**Wind-up tin walking robot: product brief**

**Who and why**
- Adult collectors and gift buyers who want a classic painted tin robot for desk or shelf. They wind it with a key and watch it walk.
- Sold as a collector's item, not as a child's toy.

**What it must do**
- Walk properly, without hidden wheels. Each foot lifts at least 4 mm and stays flat to the table.
- Walk at least 120 mm on a smooth, level table from one winding, and take at least 8 seconds over it.
- Swing its arms as it walks. Owners will also pose the arms by hand, and this must not break anything.
- Be fully wound in at most 3.5 turns of the key, with no more than 120 N mm of effort.

**Limits**
- Fits a display box 125 mm high, 70 mm wide and 70 mm deep inside, with the arms in a walking position and the key packed beside it.
- At most 105 g with its key.

**Handling**
- People wind until the key stops and then try once more: 0.3 N m on the key must break nothing.
- People pick it up by the shoulders: a 30 N squeeze must leave no dent.

**Must fit**
- Common 2.5 mm square clockwork keys, so that a lost key can be replaced.

**Looks**
- Three paint colours on the figure, with sharp borders between them.

**Environment**
- Dry rooms, 10 to 30 °C.

**Volume and cost**
- 50,000 a year.
- Factory cost target: €6 each, packed, with tooling spread over three years.
- Processes and suppliers are open.

## Design

**What a walk costs in torque**

The hardest moment is when one foot lifts the whole toy. I allow 5 mm of foot lift against the 4 mm asked, which means a crank throw of 2.5 mm. At the 105 g limit the cranks then need 0.105 × 9.81 × 2.5 = 2.6 N mm, plus friction. One crank turn gives two steps of 5 mm, so 120 mm needs 12 crank turns. The key may turn only 3.5 times, so the train must step up.

The other loads come from hands: 0.3 N m on the key, 30 N across the shoulders, and arms pushed round against the mechanism.

**Keeping the soles flat**

The simplest leg hangs on one crank and slides on a fixed guide pin above it. With 24 mm between the two, the leg tilts by atan(2.5/24) = 6° at each end of the stroke. Over a 38 mm sole that is 4 mm from heel to toe, and the foot has to stay flat.

I use two crankshafts instead, 12 mm above and 12 mm below the winding arbor, both driven by the same main gear. Each leg has a round hole on the lower pin and an upright slot on the upper one. The slot takes up errors in height, and the two pins keep the sole level.

**Standing on one foot**

While one foot is up, the other must reach under the toy's middle. Each sole has two prongs that pass 4.5 mm beyond the middle plane. With the arbor's square beside the right arm, 12.5 mm out, the key's 5 g would sit 35 mm to the right and move the centre of mass 5 × 35 / 95 = 1.8 mm sideways. Common keys need the square outside the arm, so it starts 31 mm out. That puts the key at 53.5 mm and adds 1.2 g of arbor at about 27 mm, which makes (5 × 53.5 + 1.2 × 27) / 96 = 3.1 mm. This is still within the prongs' 4.5 mm, but walking with the key fitted is to be tested.

Opposite prongs must pass each other. The two legs always stand 5 mm apart on their cranks, so 3.6 mm prongs clear by 1.4 mm when the feet are level, and pass above each other in mid-step. The prong tips are set down to the floor, level with the tabs folded under the foot.

**Spring and gear train**

The mainspring is hard strip, 0.3 × 5.9 mm and about 540 mm long. It gives about 32 N mm a turn and lies solid on its hub at about 3.1 turns and 100 N mm. The inner coils are then strained by up to 0.6%, or 0.006 × 206,000 = 1,240 MPa, which calls for hardened spring strip. The solid coils stop the key, so no separate stopwork is needed.

The 52-tooth main gear drives 8-tooth pinions, a step-up of 6.5. Fully wound, the cranks get 100 / 6.5 = 15 N mm before friction, against the 2.6 needed. With 0.7 of a turn left they get about 3.5 and the walk ends. Wound three turns, it uses 2.3 of them, which give 15 crank turns, or 150 mm.

A two-armed spring click on the arbor drops into eight windows of the main gear. It drags over them during winding and drives the gear in running.

**Making it last eight seconds**

The surplus torque would empty the spring in a rush. An air vane is the quiet answer. On the next shaft, at about 400 rpm, a vane of 2 cm² at 10 mm radius absorbs about 0.01 mW. The spring releases about 0.9 J, or 90 mW over ten seconds. A vane would need about two more gear stages beyond that shaft.

A ten-pointed wheel rocking a weighted steel pallet needs only one more stage, 36 teeth to 8. Both pallet horns slope against the wheel's single direction of turning, so a tooth can lift either one.

**Arms that give way**

A pin on each leg works a forked lever on the arm's pivot. The pin runs on a 2.5 mm circle whose centre is 7.0 mm from the shoulder, so the arm swings 2 × asin(2.5/7.0) = 42°.

A rigid joint would pass every push on the claw into that small lever. Instead, a curved washer and clip press the arm plate on the pivot's collar with about 45 N. I expect slip at 20 to 40 N mm. Swinging a 5 g arm takes at most 1.2 N mm, so walking won't make it slip.

The pivot runs in the torso's side and in a steel stirrup that bridges the leg. A squeeze on the shoulders goes through the arm plate and pivot to the stirrup and the motor plates, and not into the torso's thin shell. The stirrup's turned-in edges also keep the leg on its crank pins, with 0.15 mm of play.

**Shell: thin sheet and tabs**

Torso and head cover about 13,000 mm², or 25 g in 0.25 mm steel. At 0.4 mm they would weigh 15 g more and take the toy to about 111 g, over the limit. So the shell is 0.25 mm, tinned and painted.

Screws lose on cost and on thickness: an M2 thread has a pitch of 0.4 mm, so 0.25 mm sheet holds less than one turn. Tabs come free with the blank. The sides' tabs go into T-slots and are hooked back under chest and back.

Each piece has one colour: olive for body, head and arms, red for cap, neck, ears and feet, and grey for leg covers. Borders fall on joints and nothing is masked.

**Processes at 50,000 a year**

- **Sheet pieces** are stamped. Frame, soles and stirrups are 0.61 mm steel, zinc plated. Cap, ears, feet and arm shells are drawn, so they have rounded edges and are trimmed to their tabs.
- **Gears** are blanked from brass with their teeth.
- **Shafts, pins and the antenna rod** are cold headed, which wastes little wire. The shafts' pinions are hobbed, and press seats are knurled.
- **The antenna's knob and collar** are turned from brass bar.
- **Shared pieces** save tools: one crank serves four places, one crankshaft two, and one stirrup, arm plate, ear, foot and leg cover serve both sides.
- **Bought**: the curved washers and the DIN 6799 clips. There is no wiring.

**Assembly and service**

1. Shafts, arbor and spring go into the motor frame from one side. The cover closes it and the base plate is tabbed on below.
2. Cranks are pressed on round knurled ends while a pin through crank and motor plate holds each one level. A keyed crank on an 8-tooth pinion would be 45° out for one wrong tooth.
3. Legs with their feet and covers go on the crank pins, then the stirrups with pivots and levers. Pivots, pins and coils are oiled.
4. Back, then head with chest, then the sides close the body. Arm plates, washers, clips and arm shells follow, and the key comes last.

The prongs are set by hand until the toy walks straight. The shell isn't meant to be reopened, as folded tabs stand little rebending.

**Check against the brief**

- **Foot lift, flat:** met, 5 mm less a few tenths of play, with level soles.
- **Walk of 120 mm:** 150 mm worked out; to be tested.
- **Eight seconds:** about 10 expected; to be tested, as it depends on pallet friction.
- **Winding:** about 3.1 turns and 100 N mm worked out; to be tested.
- **Box:** met as drawn, but the last 1 mm of width is to be checked. Height is 110 mm, or 112.5 with a foot fully down; width 31 + 38 = 69 mm, from the left arm to the arbor's end; depth under 60 mm over the swinging arms. That leaves 10 mm of the 70 for the key, which is 35 × 38.5 mm and 4.5 mm thick, to lie flat behind the toy.
- **Mass:** met, 91 g plus a key of about 5 g.
- **0.3 N m on the key:** to be tested. The key's neck is meant to yield before the spring's hook does, and has little margin itself; if it yields below 0.3 N m, the key needs thicker or harder sheet.
- **30 N squeeze:** to be tested at the stirrups, the arm plates and the flat tops of the arm shells' shoulders. The back panel is softer and will bow if gripped there.
- **Posing the arms:** slip torque to be tested. The arbor stops the right arm about 8° below its lowest swing, so this arm can't be turned right round; posing it against that stop is to be tested. If it is left close to the arbor, the next steps drive it against it, and slipping there can take 40 × 2.5 / (7.0 − 2.5) = 22 N mm from cranks that have 15, so the walk can stall. This stays open: a softer curved washer must bring the slip torque below (13 − 3) × 4.5 / 2.5 = 18 N mm, as friction leaves the cranks 13 and walking takes 3, or the buyer must agree to a leaflet that tells owners to raise the right arm level before a walk.
- **2.5 mm keys:** met. The square is 2.5 mm across flats. Beside the arm only a key with a barrel under 6 mm across and at least 19 mm long could turn, so the whole square stands outside the right arm, from 31 to 38 mm out.
- **Three colours:** met.
- **Dry rooms, 10 to 30 °C:** paint, zinc and oil guard the steel; the walk is to be tested at both ends, as the oil thickens in the cold.
- **€6:** not costed; pieces, assembly, packing and tooling spread over 150,000 toys are to be priced before release. Tabs, shared pieces, headed shafts and the spring that is its own stop serve it.

One more question remains for the buyer: there is no brake, so the owner must hold the legs while winding, or the spring runs down between turns of the key. If that won't do, a stop lever has to be added.

design.py (build123d, millimetres) builds the pieces and their assembly, and ends with product, the parts list, where each made piece names the folder of its shop programs. Its other words: bodies: what moves as one, the first standing still; joins: how the copies of a body hold; joints: a tree, each at 0 in the pose drawn; flexible: thin and springy; loops: pins that close a linkage; couples: gears, screws, belts and cables; followers: pushed along until they touch; springs: their two ends; order: each copy with the way it comes from, and how far; show: about six seconds of the product at work; comes_out: pulls right out; along: threaded on before the wire is fixed; pushed: stays until it is moved on; bends: pressed aside as the other moves; yearly: how many are made in a year; spec: the ratings, loads, sizes and flows of such a product; drives: what moves each axis; balances: it walks, flies, swims or balances. Part 1 of 2:

FILE: design.py
"""Boris, a clockwork tinplate robot. x is forward, y is to its left, z is up."""
import functools
import math

from build123d import *


# Stock
TIN = 0.25
STRIP, ARM_PLATE_T = 0.61, 0.46  # stock steel strip for frame and soles, and for the arm plates
TAB_W, SLOT_L = 2.4, 2.8
SEAM = 0.1  # between a trimmed rim and what it stands on
PLAY = 0.1  # of a pivot in its hole
GRIP = 0.05  # interference of a press fit
RIVET_H, LEAD_IN = 0.3, 0.3

# Torso: its side's outline, from the rear of the bottom round by the chest
TORSO_Z, TORSO_TOP, TORSO_Y = 18.8, 62, 20.3
TORSO = [(-16.8, TORSO_Z), (13.5, TORSO_Z), (19.2, 24.4), (19.2, 42.1), (10.5, TORSO_TOP), (-15.5, TORSO_TOP), (-20, 57.5), (-20, 22.2)]
TORSO_R, SIDE_R, FLANGE_Y, BAND_Y = 1.8, 1, 17.8, 19.3
CHEST_TABS = [(1, 3.8), (2, 8.9), (3, 5), (3, 16.7), (4, 4.4), (4, 21.7)]  # edge of the outline, distance along it
BACK_TABS = [(6, 10.9), (6, 24.3)]
SIDE_TAB_Y, SIDE_TAB_NOTCH, SIDE_TAB_REACH, SIDE_TAB_HOOK = 18.5, 3.4, 0.25, 0.8  # a side's tab: its root in a notch of the flange, and its fold back under chest or back
CHEST_PADS = [(0, 13, 14.4, 11), (12.4, 10.2, 3.8, 15), (-12.4, 10.2, 3.8, 15)]  # y, distance up the slope, width, height
PAD_H, PAD_R = 0.7, 0.7
CHEST_Y, CHEST_STEP, CHEST_TONGUE_Y = 16.2, 0.5, 9.5  # the chest steps down to a margin under each side's flange
CHEST_MARGINS = [(1, 1.6, 6.9), (2, 1, 17), (3, 0.7, 20.1), (4, 1.6, 25.4)]  # edge of the outline, from, to; notched at the bends
CHEST_TOP = TORSO_TOP - TIN + CHEST_STEP
CHEST_LIP_X, BACK_LIP_X = 11.2, -14.6
KEY_HOLE_D = 6.4

# Head, from the middle of its lower edge
HEAD_Z, HEAD_H, HEAD_R = 64.6, 20.8, 1.2
HEAD_FRONT, HEAD_Y, HEAD_SEAM, HEAD_BACK, HEAD_BACK_Y = 10.4, 15, -10.2, -15.7, 9.5
HEAD = [(HEAD_SEAM, -HEAD_Y), (HEAD_FRONT, -HEAD_Y), (HEAD_FRONT, HEAD_Y), (HEAD_SEAM, HEAD_Y), (HEAD_BACK, HEAD_BACK_Y), (HEAD_BACK, -HEAD_BACK_Y)]
LIP_W, LIP_R, LIP_SLOT, LIP_END, LIP_MITRE = 2.4, 0.35, 1.4, 2.6, 1.1
HEAD_STOP_L = 1.5  # the ends of the head's back, which butt on the lips of the sides
HEAD_TABS = [(0, 8.6), (1, 7.4), (1, 22.6), (2, 12), (4, 9.5)]  # edge of the outline, distance along it
GOGGLES = [(0, 10.1), (4.3, 7.1), (12.8, 7.1), (12.8, 19.5), (0, 19.5)]  # halves: y, z
EYES = [(0, 14), (4.8, 10), (9.8, 10), (9.8, 16.6), (0, 16.6)]
MOUTH = [(0, 1.8), (12.3, 1.8), (12.3, 5.9), (2.8, 5.9), (0, 8.9)]
RELIEF_H, RELIEF_DRAFT = 0.7, 50
EAR_X, EAR_Z, EAR_D, EAR_RIM_H, EAR_DOME_D, EAR_H = -0.9, 10.7, 13.4, 2.7, 9.4, 5
NECK_IN, NECK_LEAN, NECK_WINDOW = 1, 15, (16, 14)
CAP_IN, CAP_H, DOME_X, DOME_D, DOME_H = 0.3, 1.9, -3, 21.6, 7.3
NECK_TABS = [((-8, -NECK_WINDOW[1] / 2), 90), ((-8, NECK_WINDOW[1] / 2), -90), ((DOME_X + NECK_WINDOW[0] / 2, 0), 180)]  # place, way into the window
ROD_D, COLLAR_D, COLLAR_H, COLLAR_EDGE = 2, 6, 2.5, 1.1
ROD_HEAD, ROD_SEAT_D, KNOB_BORE = (3.8, 0.7), 2.3, 3
KNOB_D, KNOB_NECK_D, KNOB_H, HEIGHT = 5.6, 4.2, 5.4, 110
KNOB_STEPS, KNOB_TOP_D, KNOB_CROWN_R = (2.2, 4, 4.2), 2.4, 3.2  # heights of neck, flare and rim

# Clockwork, from the arbor's axis: x forward, y up, z toward the key
ARBOR_X, ARBOR_Z = -4.3, 33
MODULE, MAIN_TEETH, SECOND_TEETH, PINION_TEETH, SHIFT, BACKLASH = 0.4, 52, 36, 8, 0.4, 0.04
PINION_ADDENDUM = 1.3  # modules, which leaves a land on the tips
CRANK_AT = MODULE * (MAIN_TEETH + PINION_TEETH) / 2
ESCAPE_AT = CRANK_AT + MODULE * (SECOND_TEETH + PINION_TEETH) / 2
PALLET_AT = 7.8
PLATE_IN, FLOAT = 4.5, 0.1
PLATE_OUT, SHOULDER_AT = PLATE_IN + STRIP, PLATE_IN - FLOAT
MOTOR_X, MOTOR_TOP, MOTOR_FOOT = 12.4, 27.2, TORSO_Z + TIN - ARBOR_Z
MOTOR_WALLS = [(0, MOTOR_X, -1.5, 6, 2.2), (90, MOTOR_TOP, -3, 5, 1), (180, MOTOR_X, -12, 1.5, -5.6)]  # facing, distance, from, to, tang
BASE_TANGS_X = (-7, 8.5)
BASE_FRONT, BASE_REAR, BASE_Y, BASE_END_Y = 14, -16.6, 6.2, 7.5
ARBOR_D, ARBOR_COLLAR_D, GEAR_SEAT_D, CLICK_AF, ARBOR_PIVOT_D, HUB_D, SLIT_W = 3.2, 7.2, 6.2, 5, 2.5, 4.8, 0.4
KEY_AF, KEY_CORNERS_D, KEY_SQUARE, KEY_POINT = 2.5, 3.1, (31, 38), 0.8  # the square for a 2.5 mm clockwork key, all of it outside the right arm
MAIN_Z, MAIN_T, CLICK_Z, CLICK_T = 2.55, 0.76, 2.25, 0.2
CLICK_R, CLICK_W, CLICK_ROOT, CLICK_KNEE, CLICK_TIP, CLICK_DIP, CLICK_WINDOWS = 5.8, 2, -3, 0.5, 3.5, 0.6, 8
SPRING_T, SPRING_W, SPRING_Z, SPRING_HALF_TURNS = 0.3, 5.9, -1.35, 27
SPRING_STRAIN, SPRING_PITCH = 0.006, 0.56  # the most: when it lies solid, and when it is free
HOOK_R, HOOK_AT, HOOK_TAIL = 1.35, 1, 4
RUN_OUT_W, RUN_OUT_FROM = 25.4 / 16, -57  # where the spring leaves the arbor's slit
RUN_OUT_PATH_R = HOOK_R - SLIT_W / 2 + RUN_OUT_W / 2
SHAFT_D, JOURNAL_D, CRANK_SEAT_D, CRANK_PINION = 2.5, 2, 1.5, (2, 3.6)
SPINDLE_D, SEAT_D, SEAT_L, PIVOT_D, PIVOT_END, ESCAPE_PINION = 2, 2.2, 1.8, 1.5, 5.6, (2.8, 4.3)
WHEEL_T, STAR_POINTS, STAR_R, STAR_ROOT_R = 0.61, 10, 5.2, 3.2
PALLET_T, PALLET_Z, PALLET_WEIGHT, PALLET_WEIGHT_R = 1.52, 1.75, (3.4, -8.6), 4.4
PALLET_TIP_R, PALLET_SPAN, ENTRY_SLOPE, EXIT_SLOPE = 4.5, 88, 36, 45  # round the escape wheel; slopes from its teeth's path
THROW, CRANK_D, CRANK_T, CRANK_IN = 2.5, 8.4, 0.91, 5.7
SETTING_D, SETTING_AT = 1.2, 2.6  # holes for the pins that time the cranks
CRANK_PIN_D, CRANK_PIN_END, RIVET_D, RIVET_HEAD_D, CRANK_HEAD_D = 2, 8.6, 1.3, 2, 2.1

KEY_T, KEY_STEM, KEY_SPAN, WING_R, WING_AT, WING_HOLE_D = 0.91, 24, 35, 6.5, 32, 6.6
KEY_NECK = 4.3  # the stem is curled from one edge of a flat neck
KEY_GUSSET = (16.5, 21.5)  # the neck widens along the stem and spreads the hand's torque into it
KEY_PLAY = 0.2  # of the folded socket on the square
KEY_TURNS, KEY_TILT = 3, 3.5 * 360 / MAIN_TEETH

# Legs, from the floor under the middle of each
LEG_X, LEG_W, LEG_LOW_Y, LEG_Y, JOGGLE = -2.2, 13.2, 5.4, 7.2, (9, 12.5)
SOLE_X, SOLE_Y, SOLE_W = (-19, 19), 13.8, 16
LEG_TOP = 53.2
PRONG_X, PRONG_W, PRONG_PAST, PRONG_KNEE = 12, 3.6, 4.5, 1
FOOT_X, FOOT_W, FOOT_H, FOOT_R, FOOT_DRAFT, FOOT_TABS_X = (-18.2, 18.4), 14.2, 7.8, 2.2, 5, (-10, 9.5)
TOE_R, HEEL_R = 4.6, 3.4
COVER_W, COVER_Y, COVER_R, COVER_TOP, COVER_TAB_Z = 11.2, 14.5, 1.3, 23, 15
FOOT_SLIT = (13, 1.7)
TONGUE_W, TONGUE_H = 7, 1.2  # of the cover, in the foot's slit
FOOT_Z = TIN + STRIP

# Arms, from the shoulder: x toward the elbow, z outward
SHOULDER_X, SHOULDER_Z, ARM_Y = -2.7, 45.2, 23.5
UPPER_L, FORE_L, ELBOW_BEND, ARM_LOW = 20.3, 20, 76, -60
SHOULDER_D, SHOULDER_H, ELBOW_D, ELBOW_H, CLAW_D, CLAW_H = 16.8, 7, 11.6, 6, 12.6, 5.2
UPPER_W, UPPER_H, FORE_W, FORE_H, ARM_R, ARM_RIM = 8, 4.3, 7.6, 3.7, 1.3, 0.35
DISH_D, DISH_H, JAW_AT, JAW_W, JAW_OPEN = 7, 0.7, 3.2, 3.2, 28
SHOULDER_TAB_AT, ELBOW_TAB_AT, ARM_BLEND = 165, -70, 0.6
ARM_SHAFT_D, ARM_JOURNAL_D, ARM_COLLAR_D, ARM_COLLAR_IN, LEVER_AF, LEVER_HEAD_D = 3, 2.2, 4.6, 19.4, 1.6, 2.4
LEVER_IN, LEVER_T, LEVER_L, LEVER_W, ARM_PIN_D, ARM_PIN_AT = 9.3, 0.61, 10.6, 4.4, 1.6, (2.9, 39.1)
STIRRUP_IN, STIRRUP_X, STIRRUP_T, STIRRUP_LEG_W, STIRRUP_TANGS = 10.85, 10, 0.61, 4.4, (-4.1, 14.1)
STIRRUP_BOSS, STIRRUP_BOSS_H, STIRRUP_WINDOW = (7.2, 4), 0.8, (14, 10)
STIRRUP_CLINCH = 0.7  # of its tangs inside the motor: while still straight, they stop short of the pallet and the main gear
RAILS, RAIL_GAP = (-6.4, 16.4), 0.1  # the stirrup's edges that guide the leg, from the arbor
WAVE_BORE, WAVE_D, WAVE_T, WAVE_FREE, WAVE_GAP = 3.2, 7, 0.3, 0.9, 0.7  # a curved spring washer, its free height, and the room that it is squeezed into at 45 N
CLIP_GROOVE_D, CLIP_D, CLIP_T = 2.3, 6, 0.6  # DIN 6799 2.3

ORIGIN = Vector(0, 0, 0)
UP = Vector(0, 0, 1)
ON_BASE = (Align.CENTER, Align.CENTER, Align.MIN)


def polar(radius, angle):
    return Vector(radius * math.cos(math.radians(angle)), radius * math.sin(math.radians(angle)))


def left_of(points, by, closed=True):
    """The corners of a parallel line, to the left of the given one."""
    p = [Vector(q) for q in points]
    normals = [UP.cross(b - a).normalized() for a, b in zip(p, p[1:] + p[:1])]
    pairs = zip(normals[-1:] + normals, normals) if closed else zip(normals[:1] + normals[:-1], normals[:-1] + normals[-2:-1])
    return [q + (m + n) * (by / (1 + m.dot(n))) for q, (m, n) in zip(p, pairs)]


def on_edge(outline, edge, along):
    """A point on an edge of an outline, the edge's direction and the way inward."""
    a, b = Vector(outline[edge]), Vector(outline[(edge + 1) % len(outline)])
    way = (b - a).normalized()
    return a + way * along, way, UP.cross(way)


def rounded(points, radii):
    """A polygon with a radius at each corner."""
    points = [Vector(p) for p in points]
    corners = list(zip(points, radii if isinstance(radii, list) else [radii] * len(points)))
    if sum(a.cross(b).Z for a, b in zip(points, points[1:] + points[:1])) < 0:
        points.reverse()
    with BuildSketch() as sketch:
        Polygon(*[(p.X, p.Y) for p in points], align=None)
        for radius in sorted({r for _, r in corners if r}):
            fillet([v for v in sketch.vertices() if any(r == radius and (p - Vector(v)).length < 1e-4 for p, r in corners)], radius)
    return sketch.sketch


def grown(points, radius, by):
    """A rounded polygon that runs anticlockwise, grown all round."""
    p = [Vector(q) for q in points]
    convex = [(b - a).cross(c - b).Z > 0 for a, b, c in zip(p[-1:] + p, p, p[1:] + p[:1])]
    radii = radius if isinstance(radius, list) else [radius] * len(p)
    return rounded(left_of(p, -by), [r + (by if out else -by) for r, out in zip(radii, convex)])


def bent(points, t, radius):
    """The section of a bent strip: the points run along one face, the metal lies to their left."""
    p = [Vector(q) for q in points]
    left = [(b - a).cross(c - b).Z > 0 for a, b, c in zip(p, p[1:], p[2:])]
    near, far = [radius + t * turn for turn in left], [radius + t * (not turn) for turn in left]
    return rounded(p + left_of(p, t, closed=False)[::-1], [0, *near, 0, 0, *far[::-1], 0])


def strap(at, x, y, points, width, t=TIN, radius=None, folded=True):
    """A bent strip whose section lies along x and y from a point. Its last bend is a tab's fold, straight until fitted."""
    p, radius = [Vector(q) for q in points], radius or 0.6 * t
    if not folded:
        before, after = (p[-2] - p[-3]).normalized(), p[-1] - p[-2]
        angle = math.radians(before.get_angle(after))
        setback = (radius + t * (before.cross(after).Z > 0)) * math.tan(angle / 2)
        p[-2:] = [p[-2] + before * (after.length - 2 * setback + angle * (radius + t / 2))]
    with BuildPart() as part:
        with BuildSketch(Plane(at, x_dir=x, z_dir=Vector(x).cross(Vector(y)))):
            add(bent(p, t, radius))
        extrude(amount=width / 2, both=True)
    return part.part


def tab(at, along, toward, reach, fold, folded, t=TIN, width=TAB_W):
    """A tab that runs on from an edge and is folded over what it holds; at lies on the face inside the fold."""
    return strap(at, along, -Vector(toward), [(-0.4, 0), (reach, 0), (reach, -fold)], width, t, folded=folded)


def whole(half):
    """A symmetric outline from its half."""
    both = half + [(-y, z) for y, z in half[::-1] if y]
    return [p for a, p, b in zip(both[-1:] + both, both, both[1:] + both[:1]) if not a[1] == p[1] == b[1]]


def squared(flats, d):
    """A square pressed on a round shank, which rounds its corners."""
    with BuildSketch() as sketch:
        Rectangle(flats, flats)
        Circle(d / 2, mode=Mode.INTERSECT)
    return sketch.sketch


def lead_in(z, d, length=LEAD_IN, by=LEAD_IN):
    """What a lead-in takes off a diameter that begins at z; with a negative length it runs down from there."""
    with BuildPart() as ring:
        with BuildSketch(Plane.XZ):
            add(rounded([(d / 2 - by, z), (d / 2 + by / 2, z), (d / 2 + by / 2, z + 1.5 * length)], 0))
        revolve(axis=Axis.Z)
    return ring.part


def stepped(steps, start, lead_ins=()):
    """A shaft along z, from (diameter or section, where it ends)."""
    with BuildPart() as part:
        for section, end in steps:
            with BuildSketch(Plane.XY.offset(start)):
                add(section) if isinstance(section, Sketch) else Circle(section / 2)
            extrude(amount=end - start)
            start = end
        for cone in lead_ins:
            add(lead_in(*cone), mode=Mode.SUBTRACT)
    return part.part


def tail_length(section, head_d):
    """The length of shank that is upset into a rivet head."""
    return RIVET_H * math.pi * head_d**2 / 4 / (section.area if isinstance(section, Sketch) else math.pi * section**2 / 4)


@functools.cache
def gear(teeth, shift):
    """An involute gear's outline, 20 degrees, with a tooth on x."""
    pitch, pressure = MODULE * teeth / 2, math.radians(20)
    base, tip, root = pitch * math.cos(pressure), pitch + MODULE * min(1 + shift, PINION_ADDENDUM), pitch - MODULE * (1.25 - shift)
    thick = MODULE * (math.pi / 2 + 2 * shift * math.tan(pressure)) - BACKLASH

    def half(r):
        roll = math.acos(min(base / r, 1))
        return math.degrees(thick / 2 / pitch + math.tan(pressure) - pressure - math.tan(roll) + roll)

    low, step = max(base, root), 360 / teeth
    flank = [low, (low + tip) / 2, tip]
    with BuildLine() as tooth:
        for side in (-1, 1):
            ThreePointArc(*[polar(r, side * half(r)) for r in flank])
            if low > root:
                Line(polar(root, side * half(low)), polar(low, side * half(low)))
        Line(polar(tip, -half(tip)), polar(tip, half(tip)))
        Line(polar(root, half(low)), polar(root, step - half(low)))
    with BuildSketch() as sketch:
        make_face([edge.rotate(Axis.Z, k * step) for k in range(teeth) for edge in tooth.edges()])
    return sketch.sketch


# ---------------------------------------------------------------- head


def make_antenna_knob():
    r, neck = KNOB_D / 2, KNOB_NECK_D / 2
    bore = (ROD_D - GRIP) / 2
    with BuildPart() as knob:
        with BuildSketch(Plane.XZ):
            with BuildLine():
                Polyline((KNOB_TOP_D / 2, KNOB_H), (0, KNOB_H), (0, KNOB_BORE + 0.6 * bore), (bore, KNOB_BORE), (bore, 0), (neck, 0), *zip((neck, r, r), KNOB_STEPS))
                RadiusArc((r, KNOB_STEPS[2]), (KNOB_TOP_D / 2, KNOB_H), -KNOB_CROWN_R)
            make_face()
        revolve(axis=Axis.Z)
    return knob.part


def make_antenna_collar():
    with BuildPart() as collar:
        Cylinder(COLLAR_D / 2, COLLAR_H, align=ON_BASE)
        chamfer(collar.edges().sort_by(Axis.Z)[-1], COLLAR_EDGE)
        Hole((ROD_SEAT_D - GRIP) / 2)
    return collar.part


ROD_L = HEIGHT - KNOB_H + KNOB_BORE - (HEAD_Z + HEAD_H + DOME_H - TIN)


def make_antenna_rod():
    seat, step = TIN + COLLAR_H, (ROD_SEAT_D - ROD_D) / 2
    return stepped([(ROD_HEAD[0], 0), (ROD_SEAT_D, seat), (ROD_D, ROD_L)], -ROD_HEAD[1], [(seat, ROD_SEAT_D, -LEAD_IN, step), (ROD_L, ROD_D, -LEAD_IN)])


def cap_form(inset, skirt=0):
    """The cap's outer face, or with inset its inner one."""
    flat, base, rise = COLLAR_D / 2, DOME_D / 2, DOME_H - CAP_H
    centre = CAP_H + (flat**2 + rise**2 - base**2) / (2 * rise)
    with BuildPart() as form:
        with BuildSketch(Plane.XY.offset(SEAM - skirt)):
            add(grown(HEAD, HEAD_R + CAP_IN + 0.1, -CAP_IN - inset))
        extrude(amount=CAP_H - inset - SEAM + skirt)
        fillet(form.edges().group_by(Axis.Z)[-1], 1.1 - inset)
        with BuildSketch(Plane.XZ) as dome:
            with Locations((DOME_X, centre)):
                Circle(math.hypot(base, CAP_H - centre) - inset)
            with Locations((DOME_X, CAP_H - inset)):
                Rectangle(DOME_D, rise, align=(Align.MIN, Align.MIN), mode=Mode.INTERSECT)
        revolve(dome.sketch, Axis((DOME_X, 0, 0), UP))
        fillet([e for e in form.edges().filter_by(GeomType.CIRCLE) if base - 1 < e.radius < base + 1], 2 + inset)
    return form.part


def make_cap(folded=True):
    with BuildPart() as cap:
        add(cap_form(0))
        add(cap_form(TIN, 1), mode=Mode.SUBTRACT)
        with Locations((DOME_X, 0, 0)):
            Hole((ROD_SEAT_D + PLAY) / 2)
        for edge, along in HEAD_TABS:
            at, _, inward = on_edge(HEAD, edge, along)
            add(tab(at + inward * (CAP_IN + TIN), -UP, inward, TIN + 0.04, 1.6, folded))
    return cap.part


def relief(half, radius, inset, sunk=False):
    """A raised field of the face, on z = 0; sunk gives the hollow within one."""
    slope = math.radians(90 - RELIEF_DRAFT)
    by = -inset * math.tan(slope / 2) * (-1 if sunk else 1)
    run = RELIEF_H / math.tan(slope) * (1 if sunk else -1)
    points = whole(half)
    inward = [(Vector(b) - a).cross(Vector(c) - b).Z < 0 for a, b, c in zip(points[-1:] + points, points, points[1:] + points[:1])]
    radii = [0.35 if concave != sunk else radius for concave in inward]
    with BuildPart() as field:
        for z, grow in ((0, by), (RELIEF_H, by + run)):
            with BuildSketch(Plane.XY.offset(z)):
                add(grown(points, radii, grow))
        loft(ruled=True)
    return field.part


@functools.cache
def features(inset):
    """Goggles, nose and mouth."""
    with BuildPart() as raised:
        add(relief(GOGGLES, 1.4, inset))
        add(relief(EYES, 1, inset, sunk=True), mode=Mode.SUBTRACT)
        add(relief(MOUTH, 1.4, inset))
        fillet(raised.edges().group_by(Axis.Z)[-1], 0.9 - inset)
    return raised.part


def face_form(inset, height=HEAD_H - 2 * (LIP_R + TIN), back=HEAD_SEAM, embossed=True):
    """The outer face of the head's front and sides with goggles and mouth, or with inset the inner one."""
    with BuildPart() as form:
        with BuildSketch(Plane.XY.offset(HEAD_H / 2)):
            x, y = HEAD_FRONT - inset, HEAD_Y - inset
            add(rounded([(back, -y), (x, -y), (x, y), (back, y)], [0, HEAD_R - inset, HEAD_R - inset, 0]))
        extrude(amount=height / 2, both=True)
        if embossed:
            with Locations(Plane.YZ.offset(HEAD_FRONT - inset)):
                add(features(inset))
    return form.part


def lips(edge, start, end):
    """The turned-in top and bottom edges of one wall of the head, slotted for the tabs of cap and neck."""
    at, way, inward = on_edge(HEAD, edge, (start + end) / 2)
    with BuildPart() as pair:
        add(strap(at, inward, UP, [(LIP_W, 0), (0, 0), (0, HEAD_H), (LIP_W, HEAD_H)][::-1], end - start, radius=LIP_R))
        with Locations(Plane(at + UP * (HEAD_H / 2), x_dir=way)):
            Box(end - start, 2 * LIP_W, HEAD_H - 2 * (LIP_R + TIN), mode=Mode.SUBTRACT)
        for along in [along for k, along in HEAD_TABS if k == edge]:
            with Locations(Plane(on_edge(HEAD, edge, along)[0] + UP * (HEAD_H / 2), x_dir=way)):
                Box(SLOT_L, 2 * LIP_SLOT, HEAD_H, mode=Mode.SUBTRACT)
    return pair.part


EAR_SLOTS = [(EAR_X, EAR_Z + side * (EAR_D - TIN) / 2) for side in (-1, 1)]
EAR_SLOT = (SLOT_L, 0.6)


def make_head_front(embossed=True):
    depth = HEAD_FRONT - HEAD_SEAM
    with BuildPart() as front:
        add(face_form(0, embossed=embossed))
        add(face_form(TIN, HEAD_H, HEAD_BACK, embossed), mode=Mode.SUBTRACT)
        add(lips(0, LIP_END, depth - LIP_END))
        add(lips(1, LIP_END, 2 * HEAD_Y - LIP_END))
        add(lips(2, LIP_END, depth - LIP_END))
        with BuildSketch(Plane.XZ):
            with Locations(*EAR_SLOTS):
                Rectangle(*EAR_SLOT)
        extrude(amount=HEAD_Y, both=True, mode=Mode.SUBTRACT)
    return front.part


def make_head_back():
    lap, end = HEAD_Y - TIN, HEAD_SEAM + LIP_END - SEAM  # its ends lie inside the sides and butt on their lips, so that it can't be pushed in
    knee, slant = HEAD_SEAM - TIN, math.dist(HEAD[3], HEAD[4])
    with BuildPart() as back:
        with BuildSketch(Plane.XY.offset(HEAD_H / 2)):
            add(bent([(end, lap), (knee, lap), HEAD[4], HEAD[5], (knee, -lap), (end, -lap)], TIN, 0.5))
        extrude(amount=HEAD_H / 2 - LIP_R - TIN, both=True)
        with Locations(*[(end, side * (lap - TIN / 2), 0) for side in (-1, 1)]):
            Box(HEAD_STOP_L, TIN, HEAD_H, align=(Align.MAX, Align.CENTER, Align.MIN))
        add([lips(3, LIP_MITRE, slant - LIP_MITRE), lips(4, LIP_MITRE, 2 * HEAD_BACK_Y - LIP_MITRE), lips(5, LIP_MITRE, slant - LIP_MITRE)])
    return back.part


def ear_form(inset, skirt=0):
    r, dome, rise = EAR_D / 2 - inset, EAR_DOME_D / 2, EAR_H - EAR_RIM_H
    ball = (dome**2 + rise**2) / (2 * rise)
    with BuildPart() as form:
        with BuildSketch(Plane.XZ) as section:
            with Locations((0, EAR_H - ball)):
                Circle(ball - inset)
            with Locations((0, EAR_RIM_H - inset)):
                Rectangle(r, EAR_H, align=(Align.MIN, Align.MIN), mode=Mode.INTERSECT)
                Rectangle(r, EAR_RIM_H - inset - SEAM + skirt, align=(Align.MIN, Align.MAX))
            fillet(section.vertices().sort_by_distance((r, EAR_RIM_H))[0], 1.3 - inset)
            fillet(section.vertices().sort_by_distance((dome - 0.3, EAR_RIM_H - inset))[0], 0.6 + inset)
        revolve(axis=Axis.Z)
    return form.part


def make_ear(folded=True):
    with BuildPart() as ear:
        add(ear_form(0))
        add(ear_form(TIN, 1), mode=Mode.SUBTRACT)
        for side in (-1, 1):
            add(tab((0, side * (EAR_D / 2 - 0.04), 0), -UP, (0, side, 0), TIN, 1.2, folded, width=2))
    return ear.part


NECK_H = HEAD_Z - CHEST_TOP


def make_neck(folded=True):
    lean, bend = math.tan(math.radians(NECK_LEAN)), 0.35
    foot = NECK_IN + NECK_H * lean
    floor = left_of(HEAD, foot + (bend + TIN) * math.tan(math.radians(45 - NECK_LEAN / 2)))
    with BuildPart() as neck:
        with BuildSketch(Plane.XY.offset(-NECK_H)):
            add(rounded(floor, 0))
            with Locations((DOME_X, 0)):
                RectangleRounded(*NECK_WINDOW, 1, mode=Mode.SUBTRACT)
        extrude(amount=TIN)
        for edge, (a, b) in enumerate(zip(floor, floor[1:] + floor[:1])):
            _, way, inward = on_edge(HEAD, edge, 0)
            at = (a + b) / 2 - inward * (a - Vector(HEAD[edge])).dot(inward)
            add(strap(at, inward, UP, [(NECK_IN + 0.07 * lean, -0.07), (foot, -NECK_H), (foot + 1, -NECK_H)], (b - a).length - 0.2, radius=bend))
        for edge, along in HEAD_TABS:
            at, _, inward = on_edge(HEAD, edge, along)
            inner = NECK_IN + TIN * math.hypot(1, lean)
            add(strap(at, inward, UP, [(inner + lean, -1), (inner - TIN * lean, TIN), (LIP_W, TIN)], TAB_W, folded=folded))
        for at, way in NECK_TABS:
            add(strap((*at, -NECK_H), polar(1, way), UP, [(-0.4, 0), (0.4, 0), (0.4, -TIN - 0.01), (-1.2, -TIN - 0.01)], TAB_W, radius=TIN / 2, folded=folded))
    return neck.part


# ---------------------------------------------------------------- torso

BAND = left_of(TORSO, TIN)


def on_torso(edge, along, inset=0):
    """A plane on the torso's skin: x along its outline, z outward."""
    at, way, inward = on_edge(TORSO, edge, along)
    at += inward * inset
    return Plane((at.X, 0, at.Y), x_dir=(way.X, 0, way.Y), z_dir=(-inward.X, 0, -inward.Y))


def t_slots(stem=2):
    """The pair of slots that the sides' tabs are pushed into. The bar runs on under the flange, wide enough for a tab to swing through."""
    inner, outer = FLANGE_Y - 1, SIDE_TAB_Y - SEAM
    with BuildSketch() as slots:
        for side in (-1, 1):
            with Locations((0, side * (inner + outer) / 2)):
                RectangleRounded(3.2, outer - inner, 0.2)
            with Locations((0, side * (FLANGE_Y - 2.3 + stem / 2))):
                SlotOverall(stem, 0.9, rotation=90)
    return slots.sketch


def base_tab(x, toward, folded):
    """The tab at a lip's edge that goes down through the base plate and is folded under it."""
    return strap((x, 0, TORSO_Z + TIN), (-toward, 0, 0), UP, [(-0.4, 0), (0.3, 0), (0.3, -STRIP), (-1.3, -STRIP)], TAB_W + 0.6, folded=folded)


def make_chest(folded=True, embossed=True):
    skin = TIN - CHEST_STEP
    face, lip, field = left_of(TORSO, skin), BAND[0].Y, CHEST_Y - 0.3
    corner = face[1] + (face[2] - face[1]) * ((lip - face[1].Y) / (face[2].Y - face[1].Y))
    with BuildPart() as chest:
        with BuildSketch(Plane.XZ):
            add(bent([(CHEST_LIP_X, lip), corner, *face[2:5], (on_edge(TORSO, 4, CHEST_MARGINS[-1][2])[0].X, CHEST_TOP)], TIN, TORSO_R - 2 * TIN))
        extrude(amount=field, both=True)
        with BuildSketch(on_torso(*CHEST_MARGINS[0][:2])):
            for side in (-1, 1):
                add(rounded([(0, side * CHEST_TONGUE_Y), (0, side * TORSO_Y), (-6, side * TORSO_Y), (-6, side * CHEST_TONGUE_Y)], 0))
        extrude(amount=6, both=True, mode=Mode.SUBTRACT)
        add(base_tab(CHEST_LIP_X, 1, folded))
        for edge, start, end in CHEST_MARGINS:
            on = on_torso(edge, (start + end) / 2, skin)
            for side in (-1, 1):
                add(strap(on.origin, (0, side, 0), -on.z_dir, [(field - 0.3, 0), (CHEST_Y, 0), (CHEST_Y + CHEST_STEP, CHEST_STEP), (BAND_Y, CHEST_STEP)], end - start))
        for y, along, width, height in CHEST_PADS * embossed:
            for inset, mode in ((skin, Mode.ADD), (skin + TIN, Mode.SUBTRACT)):
                with BuildSketch(on_torso(3, along, inset)):
                    with Locations((0, y)):
                        RectangleRounded(height + 2 * PAD_H, width + 2 * PAD_H, PAD_R + PAD_H)
                extrude(amount=PAD_H, taper=45, mode=mode)
        for edge, along in CHEST_TABS:
            with BuildSketch(on_torso(edge, along, skin)):
                add(t_slots(stem=4.4))  # under the side's flange the stem runs out through the stepped margin
            extrude(amount=-TIN - CHEST_STEP, mode=Mode.SUBTRACT)
        with BuildSketch(Plane.XY.offset(CHEST_TOP)):  # for the neck's tabs
            with Locations(*[Location(Vector(at) + polar(0.49, way), way) for at, way in NECK_TABS]):
                Rectangle(0.45, TAB_W + 0.2)
        extrude(amount=-TIN, mode=Mode.SUBTRACT)
    return chest.part


def make_back(folded=True):
    top = BAND[5] + (BAND[6] - BAND[5]).normalized() * 0.1
    with BuildPart() as back:
        with BuildSketch(Plane.XZ):
            add(bent([top, BAND[6], BAND[7], BAND[0], (BACK_LIP_X, BAND[0].Y)], TIN, TORSO_R - 2 * TIN))
        extrude(amount=BAND_Y, both=True)
        add(base_tab(BACK_LIP_X, -1, folded))
        for edge, along in BACK_TABS:
            with BuildSketch(on_torso(edge, along, TIN)):
                add(t_slots())
            extrude(amount=-TIN, mode=Mode.SUBTRACT)
    return back.part


def side_form(inset, skirt=0):
    """The right side's outer face, or with inset its inner one; z is outward, from the middle of the torso."""
    with BuildPart() as form:
        with BuildSketch(Plane.XY.offset(FLANGE_Y - skirt)):
            add(grown(TORSO, TORSO_R, -inset))
        extrude(amount=TORSO_Y - inset - FLANGE_Y + skirt)
        fillet(form.edges().group_by(Axis.Z)[-1], SIDE_R - inset)
    return form.part


SIDE_RELIEFS = [((18.6, 24.6), (2, 0.8)), ((18.8, 42.1), (2, 0.8)), ((9.6, 61.4), (1.2, 2)), ((-15.2, 61.4), (0.8, 2))]  # notches in the flange: place, size
RELIEF_TO = TORSO_Y - SIDE_R


def side_tab(at, inward, folded):
    """Straight until fitted, then pushed into its T-slot and, with a hook through the stem, drawn back under the slot's edge: it holds chest or back out against the flange."""
    reach, gap = SIDE_TAB_REACH, TIN + 0.01
    hooked = [(reach, 0), (reach, -gap), (reach - SIDE_TAB_HOOK, -gap)]
    straight = [(reach + gap + SIDE_TAB_HOOK + (math.pi - 2) * TIN, 0)]
    return strap(at, -UP, -inward, [(-0.4, 0), *(hooked if folded else straight)], TAB_W, radius=TIN / 2)


@functools.cache
def side_tray(folded):
    with BuildPart() as side:
        add(side_form(0))
        add(side_form(TIN, 1), mode=Mode.SUBTRACT)
        with BuildSketch():
            for at, size in SIDE_RELIEFS:
                with Locations(at):
                    Rectangle(*size)
        extrude(amount=RELIEF_TO, mode=Mode.SUBTRACT)
        for edge, along in CHEST_TABS + BACK_TABS:
            at, way, inward = on_edge(TORSO, edge, along)
            with Locations(Plane(at, x_dir=way, z_dir=UP)):
                Box(SIDE_TAB_NOTCH, 4 * TIN, SIDE_TAB_Y, align=ON_BASE, mode=Mode.SUBTRACT)
            add(side_tab(at + inward * TIN + UP * SIDE_TAB_Y, inward, folded))
        with Locations((SHOULDER_X, SHOULDER_Z)):
            Hole(ARM_COLLAR_D / 2 + PLAY)
    return side.part


def make_right_side(folded=True):
    with BuildPart() as side:
        add(side_tray(folded))
        with Locations((ARBOR_X, ARBOR_Z)):
            Hole(KEY_HOLE_D / 2)
    return side.part


def make_left_side(folded=True):
    return mirror(side_tray(folded), Plane.XY)


# ---------------------------------------------------------------- arms

ELBOW = Vector(UPPER_L, 0)
CLAW = ELBOW + polar(FORE_L, ELBOW_BEND)
ARM_TABS = [  # place on the wall's outer face, way inward
    (polar(SHOULDER_D / 2 - 0.04, SHOULDER_TAB_AT), polar(-1, SHOULDER_TAB_AT)),
    (ELBOW + polar(ELBOW_D / 2 - 0.04, ELBOW_TAB_AT), polar(-1, ELBOW_TAB_AT)),
    (CLAW + polar(JAW_AT, ELBOW_BEND), polar(-1, ELBOW_BEND)),
]
ARM_TAB_W = 2


def claw_outline(by):
    """The claw, open toward x, grown all round."""
    reach = CLAW_D / 2 + 1
    mouth = JAW_W / 2 + (reach - JAW_AT) * math.tan(math.radians(JAW_OPEN))
    with BuildSketch() as claw:
        Circle(CLAW_D / 2 + by)
        add(rounded(left_of([(JAW_AT, -JAW_W / 2), (reach, -mouth), (reach, mouth), (JAW_AT, JAW_W / 2)], by), [0.6 - by, 0, 0, 0.6 - by]), mode=Mode.SUBTRACT)
        fillet(claw.vertices().group_by(Axis.X)[-1], 1.4 + by)
    return claw.sketch


def dish(inset):
    """The hollow in the elbow and the claw, below z = 0."""
    r = DISH_D / 2 + inset * 0.35
    with BuildPart() as hollow:
        with BuildSketch(Plane.XZ):
            add(rounded([(0, -DISH_H), (r - 1, -DISH_H), (r + 1, DISH_H), (0, DISH_H)], [0, 0.6 + inset, 0, 0]))
        revolve(axis=Axis.Z)
    return hollow.part


def bar(length, width):
    with BuildSketch() as sketch:
        RectangleRounded(length, width, 2)
    return sketch.sketch


def boss(section, height, radius, skirt):
    """A drawn boss of a diameter or outline, with its top edge rounded."""
    with BuildPart() as part:
        add(stepped([(section, height)], SEAM - skirt))
        fillet(part.edges().group_by(Axis.Z)[-1], radius)
    return part.part


def creases(solid):
    """The edges at which two faces meet at an angle, but for those of the underside."""
    floor, faces = solid.bounding_box().min.Z, {}
    for face in solid.faces():
        for edge in face.edges():
            faces.setdefault(edge, []).append(face)
    return [e for e, pair in faces.items() if len(pair) == 2 and (e @ 0.5).Z > floor + 0.01 and pair[0].normal_at(e @ 0.5).dot(pair[1].normal_at(e @ 0.5)) < 0.98]


@functools.cache
def arm_form(inset, skirt=0):
    """The right arm's outer face, or with inset its inner one."""
    shoulder = boss(SHOULDER_D - 2 * inset, SHOULDER_H - inset, ARM_R + 0.3 - inset, skirt)
    elbow = boss(ELBOW_D - 2 * inset, ELBOW_H - inset, ARM_R - inset, skirt)
    upper = boss(bar(UPPER_L, UPPER_W - 2 * inset), UPPER_H - inset, ARM_R + 0.3 - inset, skirt)
    fore = boss(bar(FORE_L, FORE_W - 2 * inset), FORE_H - inset, ARM_R + 0.3 - inset, skirt)
    claw = boss(claw_outline(-inset), CLAW_H - inset, 1.1 - inset, skirt)
    with BuildPart() as form:
        add(shoulder)
        with Locations(ELBOW / 2):
            add(upper)
        with Locations(ELBOW):
            add(elbow)
        with Locations(Location((ELBOW + CLAW) / 2, (0, 0, ELBOW_BEND))):
            add(fore)
        with Locations(Location(CLAW, (0, 0, ELBOW_BEND))):
            add(claw)
        fillet(creases(form.part), ARM_BLEND + inset)
        with Locations(ELBOW + UP * (ELBOW_H - inset), CLAW + UP * (CLAW_H - inset)):
            add(dish(inset), mode=Mode.SUBTRACT)
        fillet(creases(form.part), 0.6 - inset)
    return form.part


@functools.cache
def make_right_arm(folded=True):
    with BuildPart() as arm:
        add(arm_form(0))
        add(arm_form(TIN, 1), mode=Mode.SUBTRACT)
        for at, inward in ARM_TABS:
            add(tab(at + inward * TIN, -UP, inward, ARM_PLATE_T, 1.4, folded, width=ARM_TAB_W))
    return arm.part


def make_left_arm(folded=True):
    return mirror(make_right_arm(folded), Plane.XY)


def make_arm_plate():
    with BuildPart() as plate:
        with BuildSketch():
            Circle(SHOULDER_D / 2 + ARM_RIM)
            with Locations(ELBOW / 2):
                Rectangle(UPPER_L, UPPER_W + 2 * ARM_RIM)
            with Locations(ELBOW):
                Circle(ELBOW_D / 2 + ARM_RIM)
            with Locations((ELBOW + CLAW) / 2):
                Rectangle(FORE_L, FORE_W + 2 * ARM_RIM, rotation=ELBOW_BEND)
            with Locations(Location(CLAW, (0, 0, ELBOW_BEND))):
                add(claw_outline(ARM_RIM))
            for at, inward in ARM_TABS:
                with Locations(at - inward * 0.65):
                    RectangleRounded(2, ARM_TAB_W + 0.4, 0.25, rotation=math.degrees(math.atan2(inward.Y, inward.X)), mode=Mode.SUBTRACT)
            Circle((ARM_SHAFT_D + PLAY) / 2, mode=Mode.SUBTRACT)
        extrude(amount=ARM_PLATE_T / 2, both=True)
    return plate.part


ARM_PIVOT_SHOULDER = STIRRUP_IN - STIRRUP_BOSS_H + STIRRUP_T + PLAY
ARM_OUT = ARM_Y + ARM_PLATE_T
CLIP_IN = ARM_OUT + WAVE_GAP
CLIP_GROOVE = (CLIP_IN - 0.05, CLIP_IN + CLIP_T)


def make_arm_pivot(folded=True, grooved=True):
    """The lever is riveted on its inner end. The arm is only sprung against its collar, and slips there if it is forced or posed."""
    square, end = squared(LEVER_AF, ARM_JOURNAL_D - 0.2), CLIP_GROOVE[1] + 1.3
    groove = [(ARM_SHAFT_D, CLIP_GROOVE[0]), (CLIP_GROOVE_D, CLIP_GROOVE[1])]
    steps = [(square, LEVER_IN + LEVER_T), (ARM_JOURNAL_D, ARM_PIVOT_SHOULDER), (ARM_SHAFT_D, ARM_COLLAR_IN), (ARM_COLLAR_D, ARM_Y), *groove * grooved, (ARM_SHAFT_D, end)]
    lead_ins = [(ARM_Y, ARM_COLLAR_D, -LEAD_IN, 0.2), (end, ARM_SHAFT_D, -LEAD_IN)]
    if folded:
        return stepped([(LEVER_HEAD_D, LEVER_IN), *steps], LEVER_IN - RIVET_H, lead_ins)
    tip = LEVER_IN - tail_length(square, LEVER_HEAD_D)
    return stepped(steps, tip, [(tip, ARM_JOURNAL_D - 0.2), *lead_ins])


def make_wave_washer():
    """Bowed to its free height: its rim presses on the arm plate, its crown on the clip."""
    r, bow = WAVE_D / 2 + 0.05, WAVE_FREE - WAVE_T
    with BuildPart() as washer:
        with BuildSketch(Plane.XZ):
            with BuildLine():
                for z in (0, WAVE_T):
                    ThreePointArc((-r, z), (0, z + bow), (r, z))
                for x in (-r, r):
                    Line((x, 0), (x, WAVE_T))
            make_face()
        extrude(amount=r, both=True)
        Cylinder(WAVE_D / 2, 3 * WAVE_FREE, mode=Mode.INTERSECT)
        Hole(WAVE_BORE / 2)
    return washer.part


def make_clip():
    with BuildPart() as clip:
        with BuildSketch():
            Circle(CLIP_D / 2)
            Circle(CLIP_GROOVE_D / 2, mode=Mode.SUBTRACT)
            add(rounded([(0, -0.85), (CLIP_D / 2, -1.3), (CLIP_D / 2, 1.3), (0, 0.85)], 0), mode=Mode.SUBTRACT)
        extrude(amount=CLIP_T)
    return clip.part


def arm_pin_from_shoulder(stride):
    return Vector(LEG_X + stride + ARM_PIN_AT[0] - SHOULDER_X, ARM_PIN_AT[1] - SHOULDER_Z)


def lever_angle(stride):
    pin = arm_pin_from_shoulder(stride)
    return math.degrees(math.atan2(pin.Y, pin.X))


ARM_HIGH = ARM_LOW + lever_angle(THROW) - lever_angle(-THROW)
LEVER_LAG = lever_angle(-THROW) - ARM_LOW


def make_arm_lever():
    """A fork on the arm's pivot, swung by the pin on the leg."""
    slot_from = arm_pin_from_shoulder(0).length - THROW - ARM_PIN_D / 2 - 0.3
    with BuildPart() as lever:
        with BuildSketch() as outline:
            add(rounded([(-LEVER_W / 2, -LEVER_W / 2), (LEVER_L, -LEVER_W / 2), (LEVER_L, LEVER_W / 2), (-LEVER_W / 2, LEVER_W / 2)], [2, 0.9, 0.9, 2]))
            with Locations((slot_from + LEVER_L / 2, 0)):
                SlotOverall(LEVER_L, ARM_PIN_D + PLAY, mode=Mode.SUBTRACT)
            add(squared(LEVER_AF + 0.04, ARM_JOURNAL_D), rotation=-LEVER_LAG, mode=Mode.SUBTRACT)
        extrude(amount=LEVER_T / 2, both=True)
    return lever.part


def make_arm_pin(folded=True):
    end, tip = STIRRUP_IN - 0.3, LEG_Y - tail_length(RIVET_D, RIVET_HEAD_D)
    steps = [(RIVET_D, LEG_Y + STRIP), (2.6, LEVER_IN - 0.6), (ARM_PIN_D, end)]
    if folded:
        return stepped([(RIVET_HEAD_D, LEG_Y), *steps], LEG_Y - RIVET_H, [(end, ARM_PIN_D, -LEAD_IN)])
    return stepped(steps, tip, [(tip, RIVET_D, LEAD_IN, 0.15), (end, ARM_PIN_D, -LEAD_IN)])


STIRRUP_AT = SHOULDER_Z - ARBOR_Z
STIRRUP_WINDOW_AT = 1.5


def make_stirrup(folded=True, embossed=True):
    """A bridge over the leg, on four feet. Its turned-in ends stiffen it and keep the leg flat on the crank pins; its boss is the inner bearing of the arm's pivot, with a hole for either side."""
    x, (low, high), rail = STIRRUP_X, RAILS, LEG_Y + STRIP + RAIL_GAP
    relief = STIRRUP_T + 0.3
    with BuildPart() as stirrup:
        for start in (low + relief, high - relief - STIRRUP_LEG_W):
            add(strap((0, start + STIRRUP_LEG_W / 2, 0), (1, 0, 0), UP, [(-x, PLATE_OUT), (-x, STIRRUP_IN), (x, STIRRUP_IN), (x, PLATE_OUT)], STIRRUP_LEG_W, STIRRUP_T, STIRRUP_T))
        add(strap(ORIGIN, (0, 1, 0), UP, [(low, rail), (low, STIRRUP_IN), (high, STIRRUP_IN), (high, rail)], 2 * (x - relief), STIRRUP_T, STIRRUP_T))
        for side in (-1, 1):
            for y in STIRRUP_TANGS:
                add(tab((side * (x + STIRRUP_T), y, PLATE_OUT), -UP, (side, 0, 0), STRIP, STIRRUP_CLINCH, folded, STIRRUP_T, 2))
        for z, mode in ((STIRRUP_IN, Mode.ADD), (STIRRUP_IN + STIRRUP_T, Mode.SUBTRACT)) * embossed:
            with BuildSketch(Plane((0, STIRRUP_AT, z), x_dir=(1, 0, 0), z_dir=-UP)):
                RectangleRounded(*[size + 2 * STIRRUP_BOSS_H for size in STIRRUP_BOSS], 1 + STIRRUP_BOSS_H)
            extrude(amount=STIRRUP_BOSS_H, taper=45, mode=mode)
        with BuildSketch(Plane.XY.offset(rail)):
            with Locations((0, STIRRUP_WINDOW_AT)):
                RectangleRounded(*STIRRUP_WINDOW, 3)
            with Locations(*[(side * (SHOULDER_X - ARBOR_X), STIRRUP_AT) for side in (-1, 1)]):
                Circle((ARM_JOURNAL_D + PLAY) / 2)
        extrude(amount=STIRRUP_IN, mode=Mode.SUBTRACT)
    return stirrup.part


# ---------------------------------------------------------------- legs


def foot_plan(length, width, by=0):
    return grown([(length[0], -width / 2), (length[1], -width / 2), (length[1], width / 2), (length[0], width / 2)], [HEEL_R, TOE_R, TOE_R, HEEL_R], by)


@functools.cache
def foot_form(inset, skirt=0):
    """The foot's outer face, or with inset its inner one."""
    heel, toe = FOOT_X
    with BuildPart() as form:
        with BuildSketch(Plane.XY.offset(SEAM)) as rim:
            add(foot_plan(FOOT_X, FOOT_W, -inset))
        extrude(amount=FOOT_H + 1, taper=FOOT_DRAFT)
        with BuildSketch(Plane.XZ):
            add(grown([(heel - 3, -9), (toe + 6, -9), (toe + 6, -3.5), (toe - 6, FOOT_H), (heel + 5, FOOT_H), (heel - 3, FOOT_H - 4.6)], [1, 1, 1, 15, 16, 1], -inset))
        extrude(amount=FOOT_W, both=True, mode=Mode.INTERSECT)
        crown = [e for f in form.faces() if f.normal_at().Z > 0.5 for e in f.edges() if e.length < 5 or abs(e.center().Y) > 1 or not heel + 2 < e.center().X < toe - 2]
        fillet(crown, FOOT_R - inset)
        if skirt:
            extrude(rim.sketch, amount=-skirt)
    return form.part


def make_foot(folded=True, slit=True):
    with BuildPart() as foot:
        add(foot_form(0))
        add(foot_form(TIN, 1), mode=Mode.SUBTRACT)
        if slit:
            with BuildSketch():
                Rectangle(*FOOT_SLIT)
            extrude(amount=FOOT_H, mode=Mode.SUBTRACT)
        for x in FOOT_TABS_X:
            for side in (-1, 1):
                add(tab((x, side * (FOOT_W / 2 - TIN), 0), -UP, (0, -side, 0), STRIP, 1.6, folded))
    return foot.part


COVER_Z = FOOT_Z + FOOT_H + 0.05


def make_leg_cover(folded=True):
    x, depth = COVER_W / 2 - TIN, COVER_Y - TIN - LEG_Y - STRIP
    with BuildPart() as cover:
        add(strap(UP * (COVER_Z + COVER_TOP) / 2, (1, 0, 0), (0, 1, 0), [(-x, 0), (-x, depth), (x, depth), (x, 0)], COVER_TOP - COVER_Z, radius=COVER_R))
        for side in (-1, 1):
            add(tab((side * x, 0, COVER_TAB_Z), (0, -1, 0), (-side, 0, 0), STRIP, 1.4, folded))
        with Locations((0, depth, COVER_Z)):
            Box(TONGUE_W, TIN, TONGUE_H, align=(Align.CENTER, Align.MIN, Align.MAX))
    return cover.part

@functools.cache
def make_left_leg():
    """Sole and link in one. The lower crank carries it, the upper one keeps it level, and its prongs carry the toy while the other foot is up.
    Their tips are set down to the floor, level with the foot's tabs."""
    crank, half = ARBOR_X - LEG_X, LEG_W / 2
    root = LEG_LOW_Y + 2 * STRIP + 0.3
    with BuildPart() as riser:
        with BuildSketch(Plane.YZ):
            add(bent([(LEG_Y, LEG_TOP), (LEG_Y, JOGGLE[1]), (LEG_LOW_Y, JOGGLE[0]), (LEG_LOW_Y, TIN), (root + 1, TIN)], STRIP, STRIP))
        extrude(amount=LEG_W, both=True)
        with BuildSketch(Plane.XZ):  # above the cover
            add(rounded([(-half, -1), (half, -1), (half, COVER_TOP), (crank + half, COVER_TOP + 2), (crank + half, LEG_TOP), (crank - half, LEG_TOP), (crank - half, COVER_TOP), (-half, COVER_TOP - 2)], [0, 0] + [2] * 6))
            with Locations((crank, ARBOR_Z - CRANK_AT)):
                Circle((CRANK_PIN_D + PLAY) / 2, mode=Mode.SUBTRACT)
            with Locations((crank, ARBOR_Z)):
                Circle(THROW + ARBOR_D / 2 + 0.5, mode=Mode.SUBTRACT)
            with Locations((crank, ARBOR_Z + CRANK_AT)):
                SlotOverall(CRANK_PIN_D + 1.4, CRANK_PIN_D + PLAY, rotation=90, mode=Mode.SUBTRACT)
            with Locations(ARM_PIN_AT):
                Circle(RIVET_D / 2 + 0.02, mode=Mode.SUBTRACT)
            with Locations(*[(side * (COVER_W - TIN - 0.2) / 2, COVER_TAB_Z + TONGUE_H / 2) for side in (-1, 1)]):
                Rectangle(0.65, SLOT_L + TONGUE_H, mode=Mode.SUBTRACT)
        extrude(amount=-SOLE_Y, mode=Mode.INTERSECT)
    with BuildPart() as sole:
        with BuildSketch(Plane.YZ):
            add(bent([(-PRONG_PAST, 0), (PRONG_KNEE, TIN), (2 * SOLE_Y, TIN)], STRIP, 20))
        extrude(amount=SOLE_X[1] + 1, both=True)
        with BuildSketch(Plane.XY.offset(-1)):
            with Locations((0, SOLE_Y)):
                add(foot_plan((SOLE_X[0] + 0.8, SOLE_X[1] - 0.8), SOLE_W - 1.6, 0.8))
            with Locations(*[(side * PRONG_X, (SOLE_Y - PRONG_PAST) / 2) for side in (-1, 1)]):
                RectangleRounded(PRONG_W, SOLE_Y + PRONG_PAST, 1.5)
            Rectangle(LEG_W + 1.2, 2 * root, mode=Mode.SUBTRACT)
            for x in FOOT_TABS_X:
                with Locations((x, SOLE_Y - FOOT_W / 2 + 0.15)):
                    Rectangle(SLOT_L, 0.65, mode=Mode.SUBTRACT)
                with Locations((x, SOLE_Y + FOOT_W / 2 + 0.6)):
                    Rectangle(SLOT_L, 2, mode=Mode.SUBTRACT)
        extrude(amount=3, mode=Mode.INTERSECT)
        add(riser.part)
    return sole.part


def make_right_leg():
    return mirror(make_left_leg(), Plane.XZ)


# ---------------------------------------------------------------- clockwork, all of it

TANG_SLOT, TANG_IN = (0.9, SLOT_L), STRIP / 2 - 0.08


def motor_plate(arbor_d, setting):
    x, top = MOTOR_X - STRIP, MOTOR_TOP - STRIP
    with BuildSketch() as plate:
        add(rounded([(-9.2, MOTOR_FOOT), (x, MOTOR_FOOT), (x, top), (-6.5, top), (-x, top - 9), (-x, MOTOR_FOOT + 6.5), (-9.2, MOTOR_FOOT + 4)], [0.5, 0.5, 3, 1, 3, 1, 1]))
        Circle((arbor_d + PLAY) / 2, mode=Mode.SUBTRACT)
        with Locations((0, -CRANK_AT), (0, CRANK_AT)):
            Circle((JOURNAL_D + PLAY) / 2, mode=Mode.SUBTRACT)
            with Locations((setting, 0)):
                Circle(SETTING_D / 2, mode=Mode.SUBTRACT)
        with Locations((0, ESCAPE_AT), (PALLET_AT, ESCAPE_AT)):
            Circle((PIVOT_D + PLAY) / 2, mode=Mode.SUBTRACT)
        with Locations(*[(side * (STIRRUP_X + STIRRUP_T / 2 + 0.08), y) for side in (-1, 1) for y in STIRRUP_TANGS]):
            Rectangle(STIRRUP_T + 0.3, 2.2, mode=Mode.SUBTRACT)
    return plate.sketch


def base_tangs(side, folded):
    return [tab((x, MOTOR_FOOT, side * PLATE_IN), (0, -1, 0), (0, 0, -side), STRIP, 1.4, folded, STRIP) for x in BASE_TANGS_X]


def spring_path():
    """The mainspring's middle line as (feed, then bend, radius): through the hub's slit, round the coils, out to its hook.
    The inner coils are formed as wide as they spring back from lying solid on the hub; the outer ones, at an even pitch, are strained less."""
    lead, spring_back = 90 + math.degrees(math.atan2(HOOK_R, HOOK_AT)), 2 * SPRING_STRAIN / SPRING_T
    radius = math.hypot(HOOK_AT, HOOK_R) + HOOK_R
    core, length, moves = 1 / (1 / radius + spring_back), 0, [(HOOK_AT + HUB_D / 2, lead, HOOK_R)]
    for angle in [180] * (SPRING_HALF_TURNS - 1) + [180 - lead - KEY_TILT]:
        solid = math.sqrt(core**2 + (length + radius * math.radians(angle) / 2) * SPRING_T / math.pi)
        radius = min(1 / (1 / solid - spring_back), radius + SPRING_PITCH / 2)
        length += radius * math.radians(angle)
        moves.append((0, angle, radius))
    at, heading = polar(-HUB_D / 2, KEY_TILT), KEY_TILT
    for feed, angle, radius in moves:
        at += polar(feed, heading) + polar(radius, heading + 90) + polar(radius, heading + angle - 90)
        heading += angle
    return [*moves, (at.X + MOTOR_X + STRIP + SPRING_T / 2 - HOOK_R, 90, HOOK_R), (HOOK_TAIL, 0, 0)], at.Y


SPRING_MOVES, SPRING_EXIT = spring_path()


def make_mainspring():
    """Run down. It lies solid on the hub, and stops the key, at 3.1 turns and 1240 MPa at most, which the strip springs back from."""
    with BuildPart() as spring:
        with BuildSketch():
            with BuildLine():
                ends = []
                for face in (-SPRING_T / 2, SPRING_T / 2):
                    at, heading = polar(-HUB_D / 2, KEY_TILT) + polar(face, KEY_TILT + 90), KEY_TILT
                    ends.append(at)
                    for feed, angle, radius in SPRING_MOVES:
                        if feed:
                            at = Line(at, at + polar(feed, heading)) @ 1
                        if angle:
                            at = JernArc(at, polar(1, heading), radius - face, angle) @ 1
                            heading += angle
                    ends.append(at)
                Line(*ends[::2])
                Line(*ends[1::2])
            make_face()
        extrude(amount=SPRING_W / 2, both=True)
    return spring.part


def make_motor_frame(folded=True):
    with BuildPart() as frame:
        with BuildSketch(Plane.XY.offset(PLATE_IN)):
            add(motor_plate(ARBOR_D, SETTING_AT))
        extrude(amount=STRIP)
        for facing, distance, start, end, tang in MOTOR_WALLS:
            out, along = polar(1, facing), polar(1, facing + 90)
            add(strap(along * (start + end) / 2, out, UP, [(distance - 1, PLATE_IN), (distance, PLATE_IN), (distance, -PLATE_IN)], end - start, STRIP, STRIP))
            add(tab(out * distance + along * tang - UP * PLATE_IN, -UP, -out, STRIP, 1.4, folded, STRIP))
        add(base_tangs(1, folded))
        with Locations((-MOTOR_X, SPRING_EXIT - HOOK_R, SPRING_Z + SPRING_W / 2 + 0.1)):  # the mainspring hooks in here
            Box(2, HOOK_R + SPRING_T, 2 * PLATE_IN, align=(Align.CENTER, Align.MIN, Align.MAX), mode=Mode.SUBTRACT)
    return frame.part


def make_motor_cover(folded=True):
    with BuildPart() as cover:
        with BuildSketch(Plane.XY.offset(-PLATE_OUT)):
            add(motor_plate(ARBOR_PIVOT_D, -SETTING_AT))
            for facing, distance, start, end, tang in MOTOR_WALLS:
                out, along = polar(1, facing), polar(1, facing + 90)
                with Locations(out * (distance - STRIP / 2) + along * (start + end) / 2):
                    Rectangle(3 * STRIP, end - start, rotation=facing)
                with Locations(out * (distance + 0.28) + along * tang):
                    Rectangle(1, TAB_W + 0.1, rotation=facing, mode=Mode.SUBTRACT)
        extrude(amount=STRIP)
        add(base_tangs(-1, folded))
    return cover.part


def make_base_plate():
    with BuildPart() as base:
        with BuildSketch():
            waist, nose = CRANK_D / 2 + 0.6, CHEST_LIP_X - 2
            half = [(BASE_FRONT, BASE_END_Y), (nose, BASE_END_Y), (nose, BASE_Y), (ARBOR_X + waist, BASE_Y), (ARBOR_X + waist, PLATE_OUT), (ARBOR_X - waist, PLATE_OUT), (ARBOR_X - waist, BASE_Y), (BASE_REAR, BASE_Y)]
            add(rounded(half + [(x, -y) for x, y in half[::-1]], 0.5))
            with Locations(*[(ARBOR_X + x, side * (PLATE_IN + TANG_IN)) for x in BASE_TANGS_X for side in (-1, 1)]):
                Rectangle(*TANG_SLOT[::-1], mode=Mode.SUBTRACT)
            with Locations((CHEST_LIP_X - 0.45, 0), (BACK_LIP_X + 0.45, 0)):
                Rectangle(0.65, SLOT_L + 0.6, mode=Mode.SUBTRACT)
            with Locations((ARBOR_X, -sum(CRANK_PINION) / 2)):  # clears the lower pinion
                RectangleRounded(3.4, CRANK_PINION[1] - CRANK_PINION[0] + 0.7, 0.4, mode=Mode.SUBTRACT)
        extrude(amount=-STRIP)
    return base.part


def hub_section():
    """The arbor's hub. The mouth of its slit is milled round, where the mainspring's hook lies on it."""
    with BuildSketch() as hub:
        Circle(HUB_D / 2)
        with BuildLine(mode=Mode.PRIVATE):
            path = CenterArc((HOOK_AT, HOOK_R), RUN_OUT_PATH_R, RUN_OUT_FROM, -RUN_OUT_FROM)
        SlotArc(path, RUN_OUT_W, mode=Mode.SUBTRACT)
    return hub.sketch


SPRING_EDGE = SPRING_Z + SPRING_W / 2 + 0.05


def make_arbor(folded=True, notched=True):
    click, tip = squared(CLICK_AF, GEAR_SEAT_D - 0.2), KEY_SQUARE[1]
    lip = [(HUB_D, CLICK_Z - RIVET_H / 2), (GEAR_SEAT_D + 0.3, CLICK_Z)] if folded else [(HUB_D, CLICK_Z - 0.4)]
    steps = [(ARBOR_PIVOT_D, -SHOULDER_AT), (hub_section() if notched else HUB_D, SPRING_EDGE), *lip, (click, CLICK_Z + CLICK_T), (GEAR_SEAT_D, MAIN_Z + MAIN_T + 0.04),
             (ARBOR_COLLAR_D, SHOULDER_AT), (ARBOR_D, KEY_SQUARE[0]), (squared(KEY_AF, KEY_CORNERS_D), tip)]
    with BuildPart() as arbor:
        add(stepped(steps, -PIVOT_END, [(-PIVOT_END, ARBOR_PIVOT_D), (-SHOULDER_AT, HUB_D), (tip, KEY_CORNERS_D, -1.25 * KEY_POINT, KEY_POINT)]))
        if notched:
            with Locations((0, 0, SPRING_EDGE)):
                Box(ARBOR_COLLAR_D, SLIT_W, 2 * PIVOT_END, align=(Align.CENTER, Align.CENTER, Align.MAX), mode=Mode.SUBTRACT)
    return arbor.part
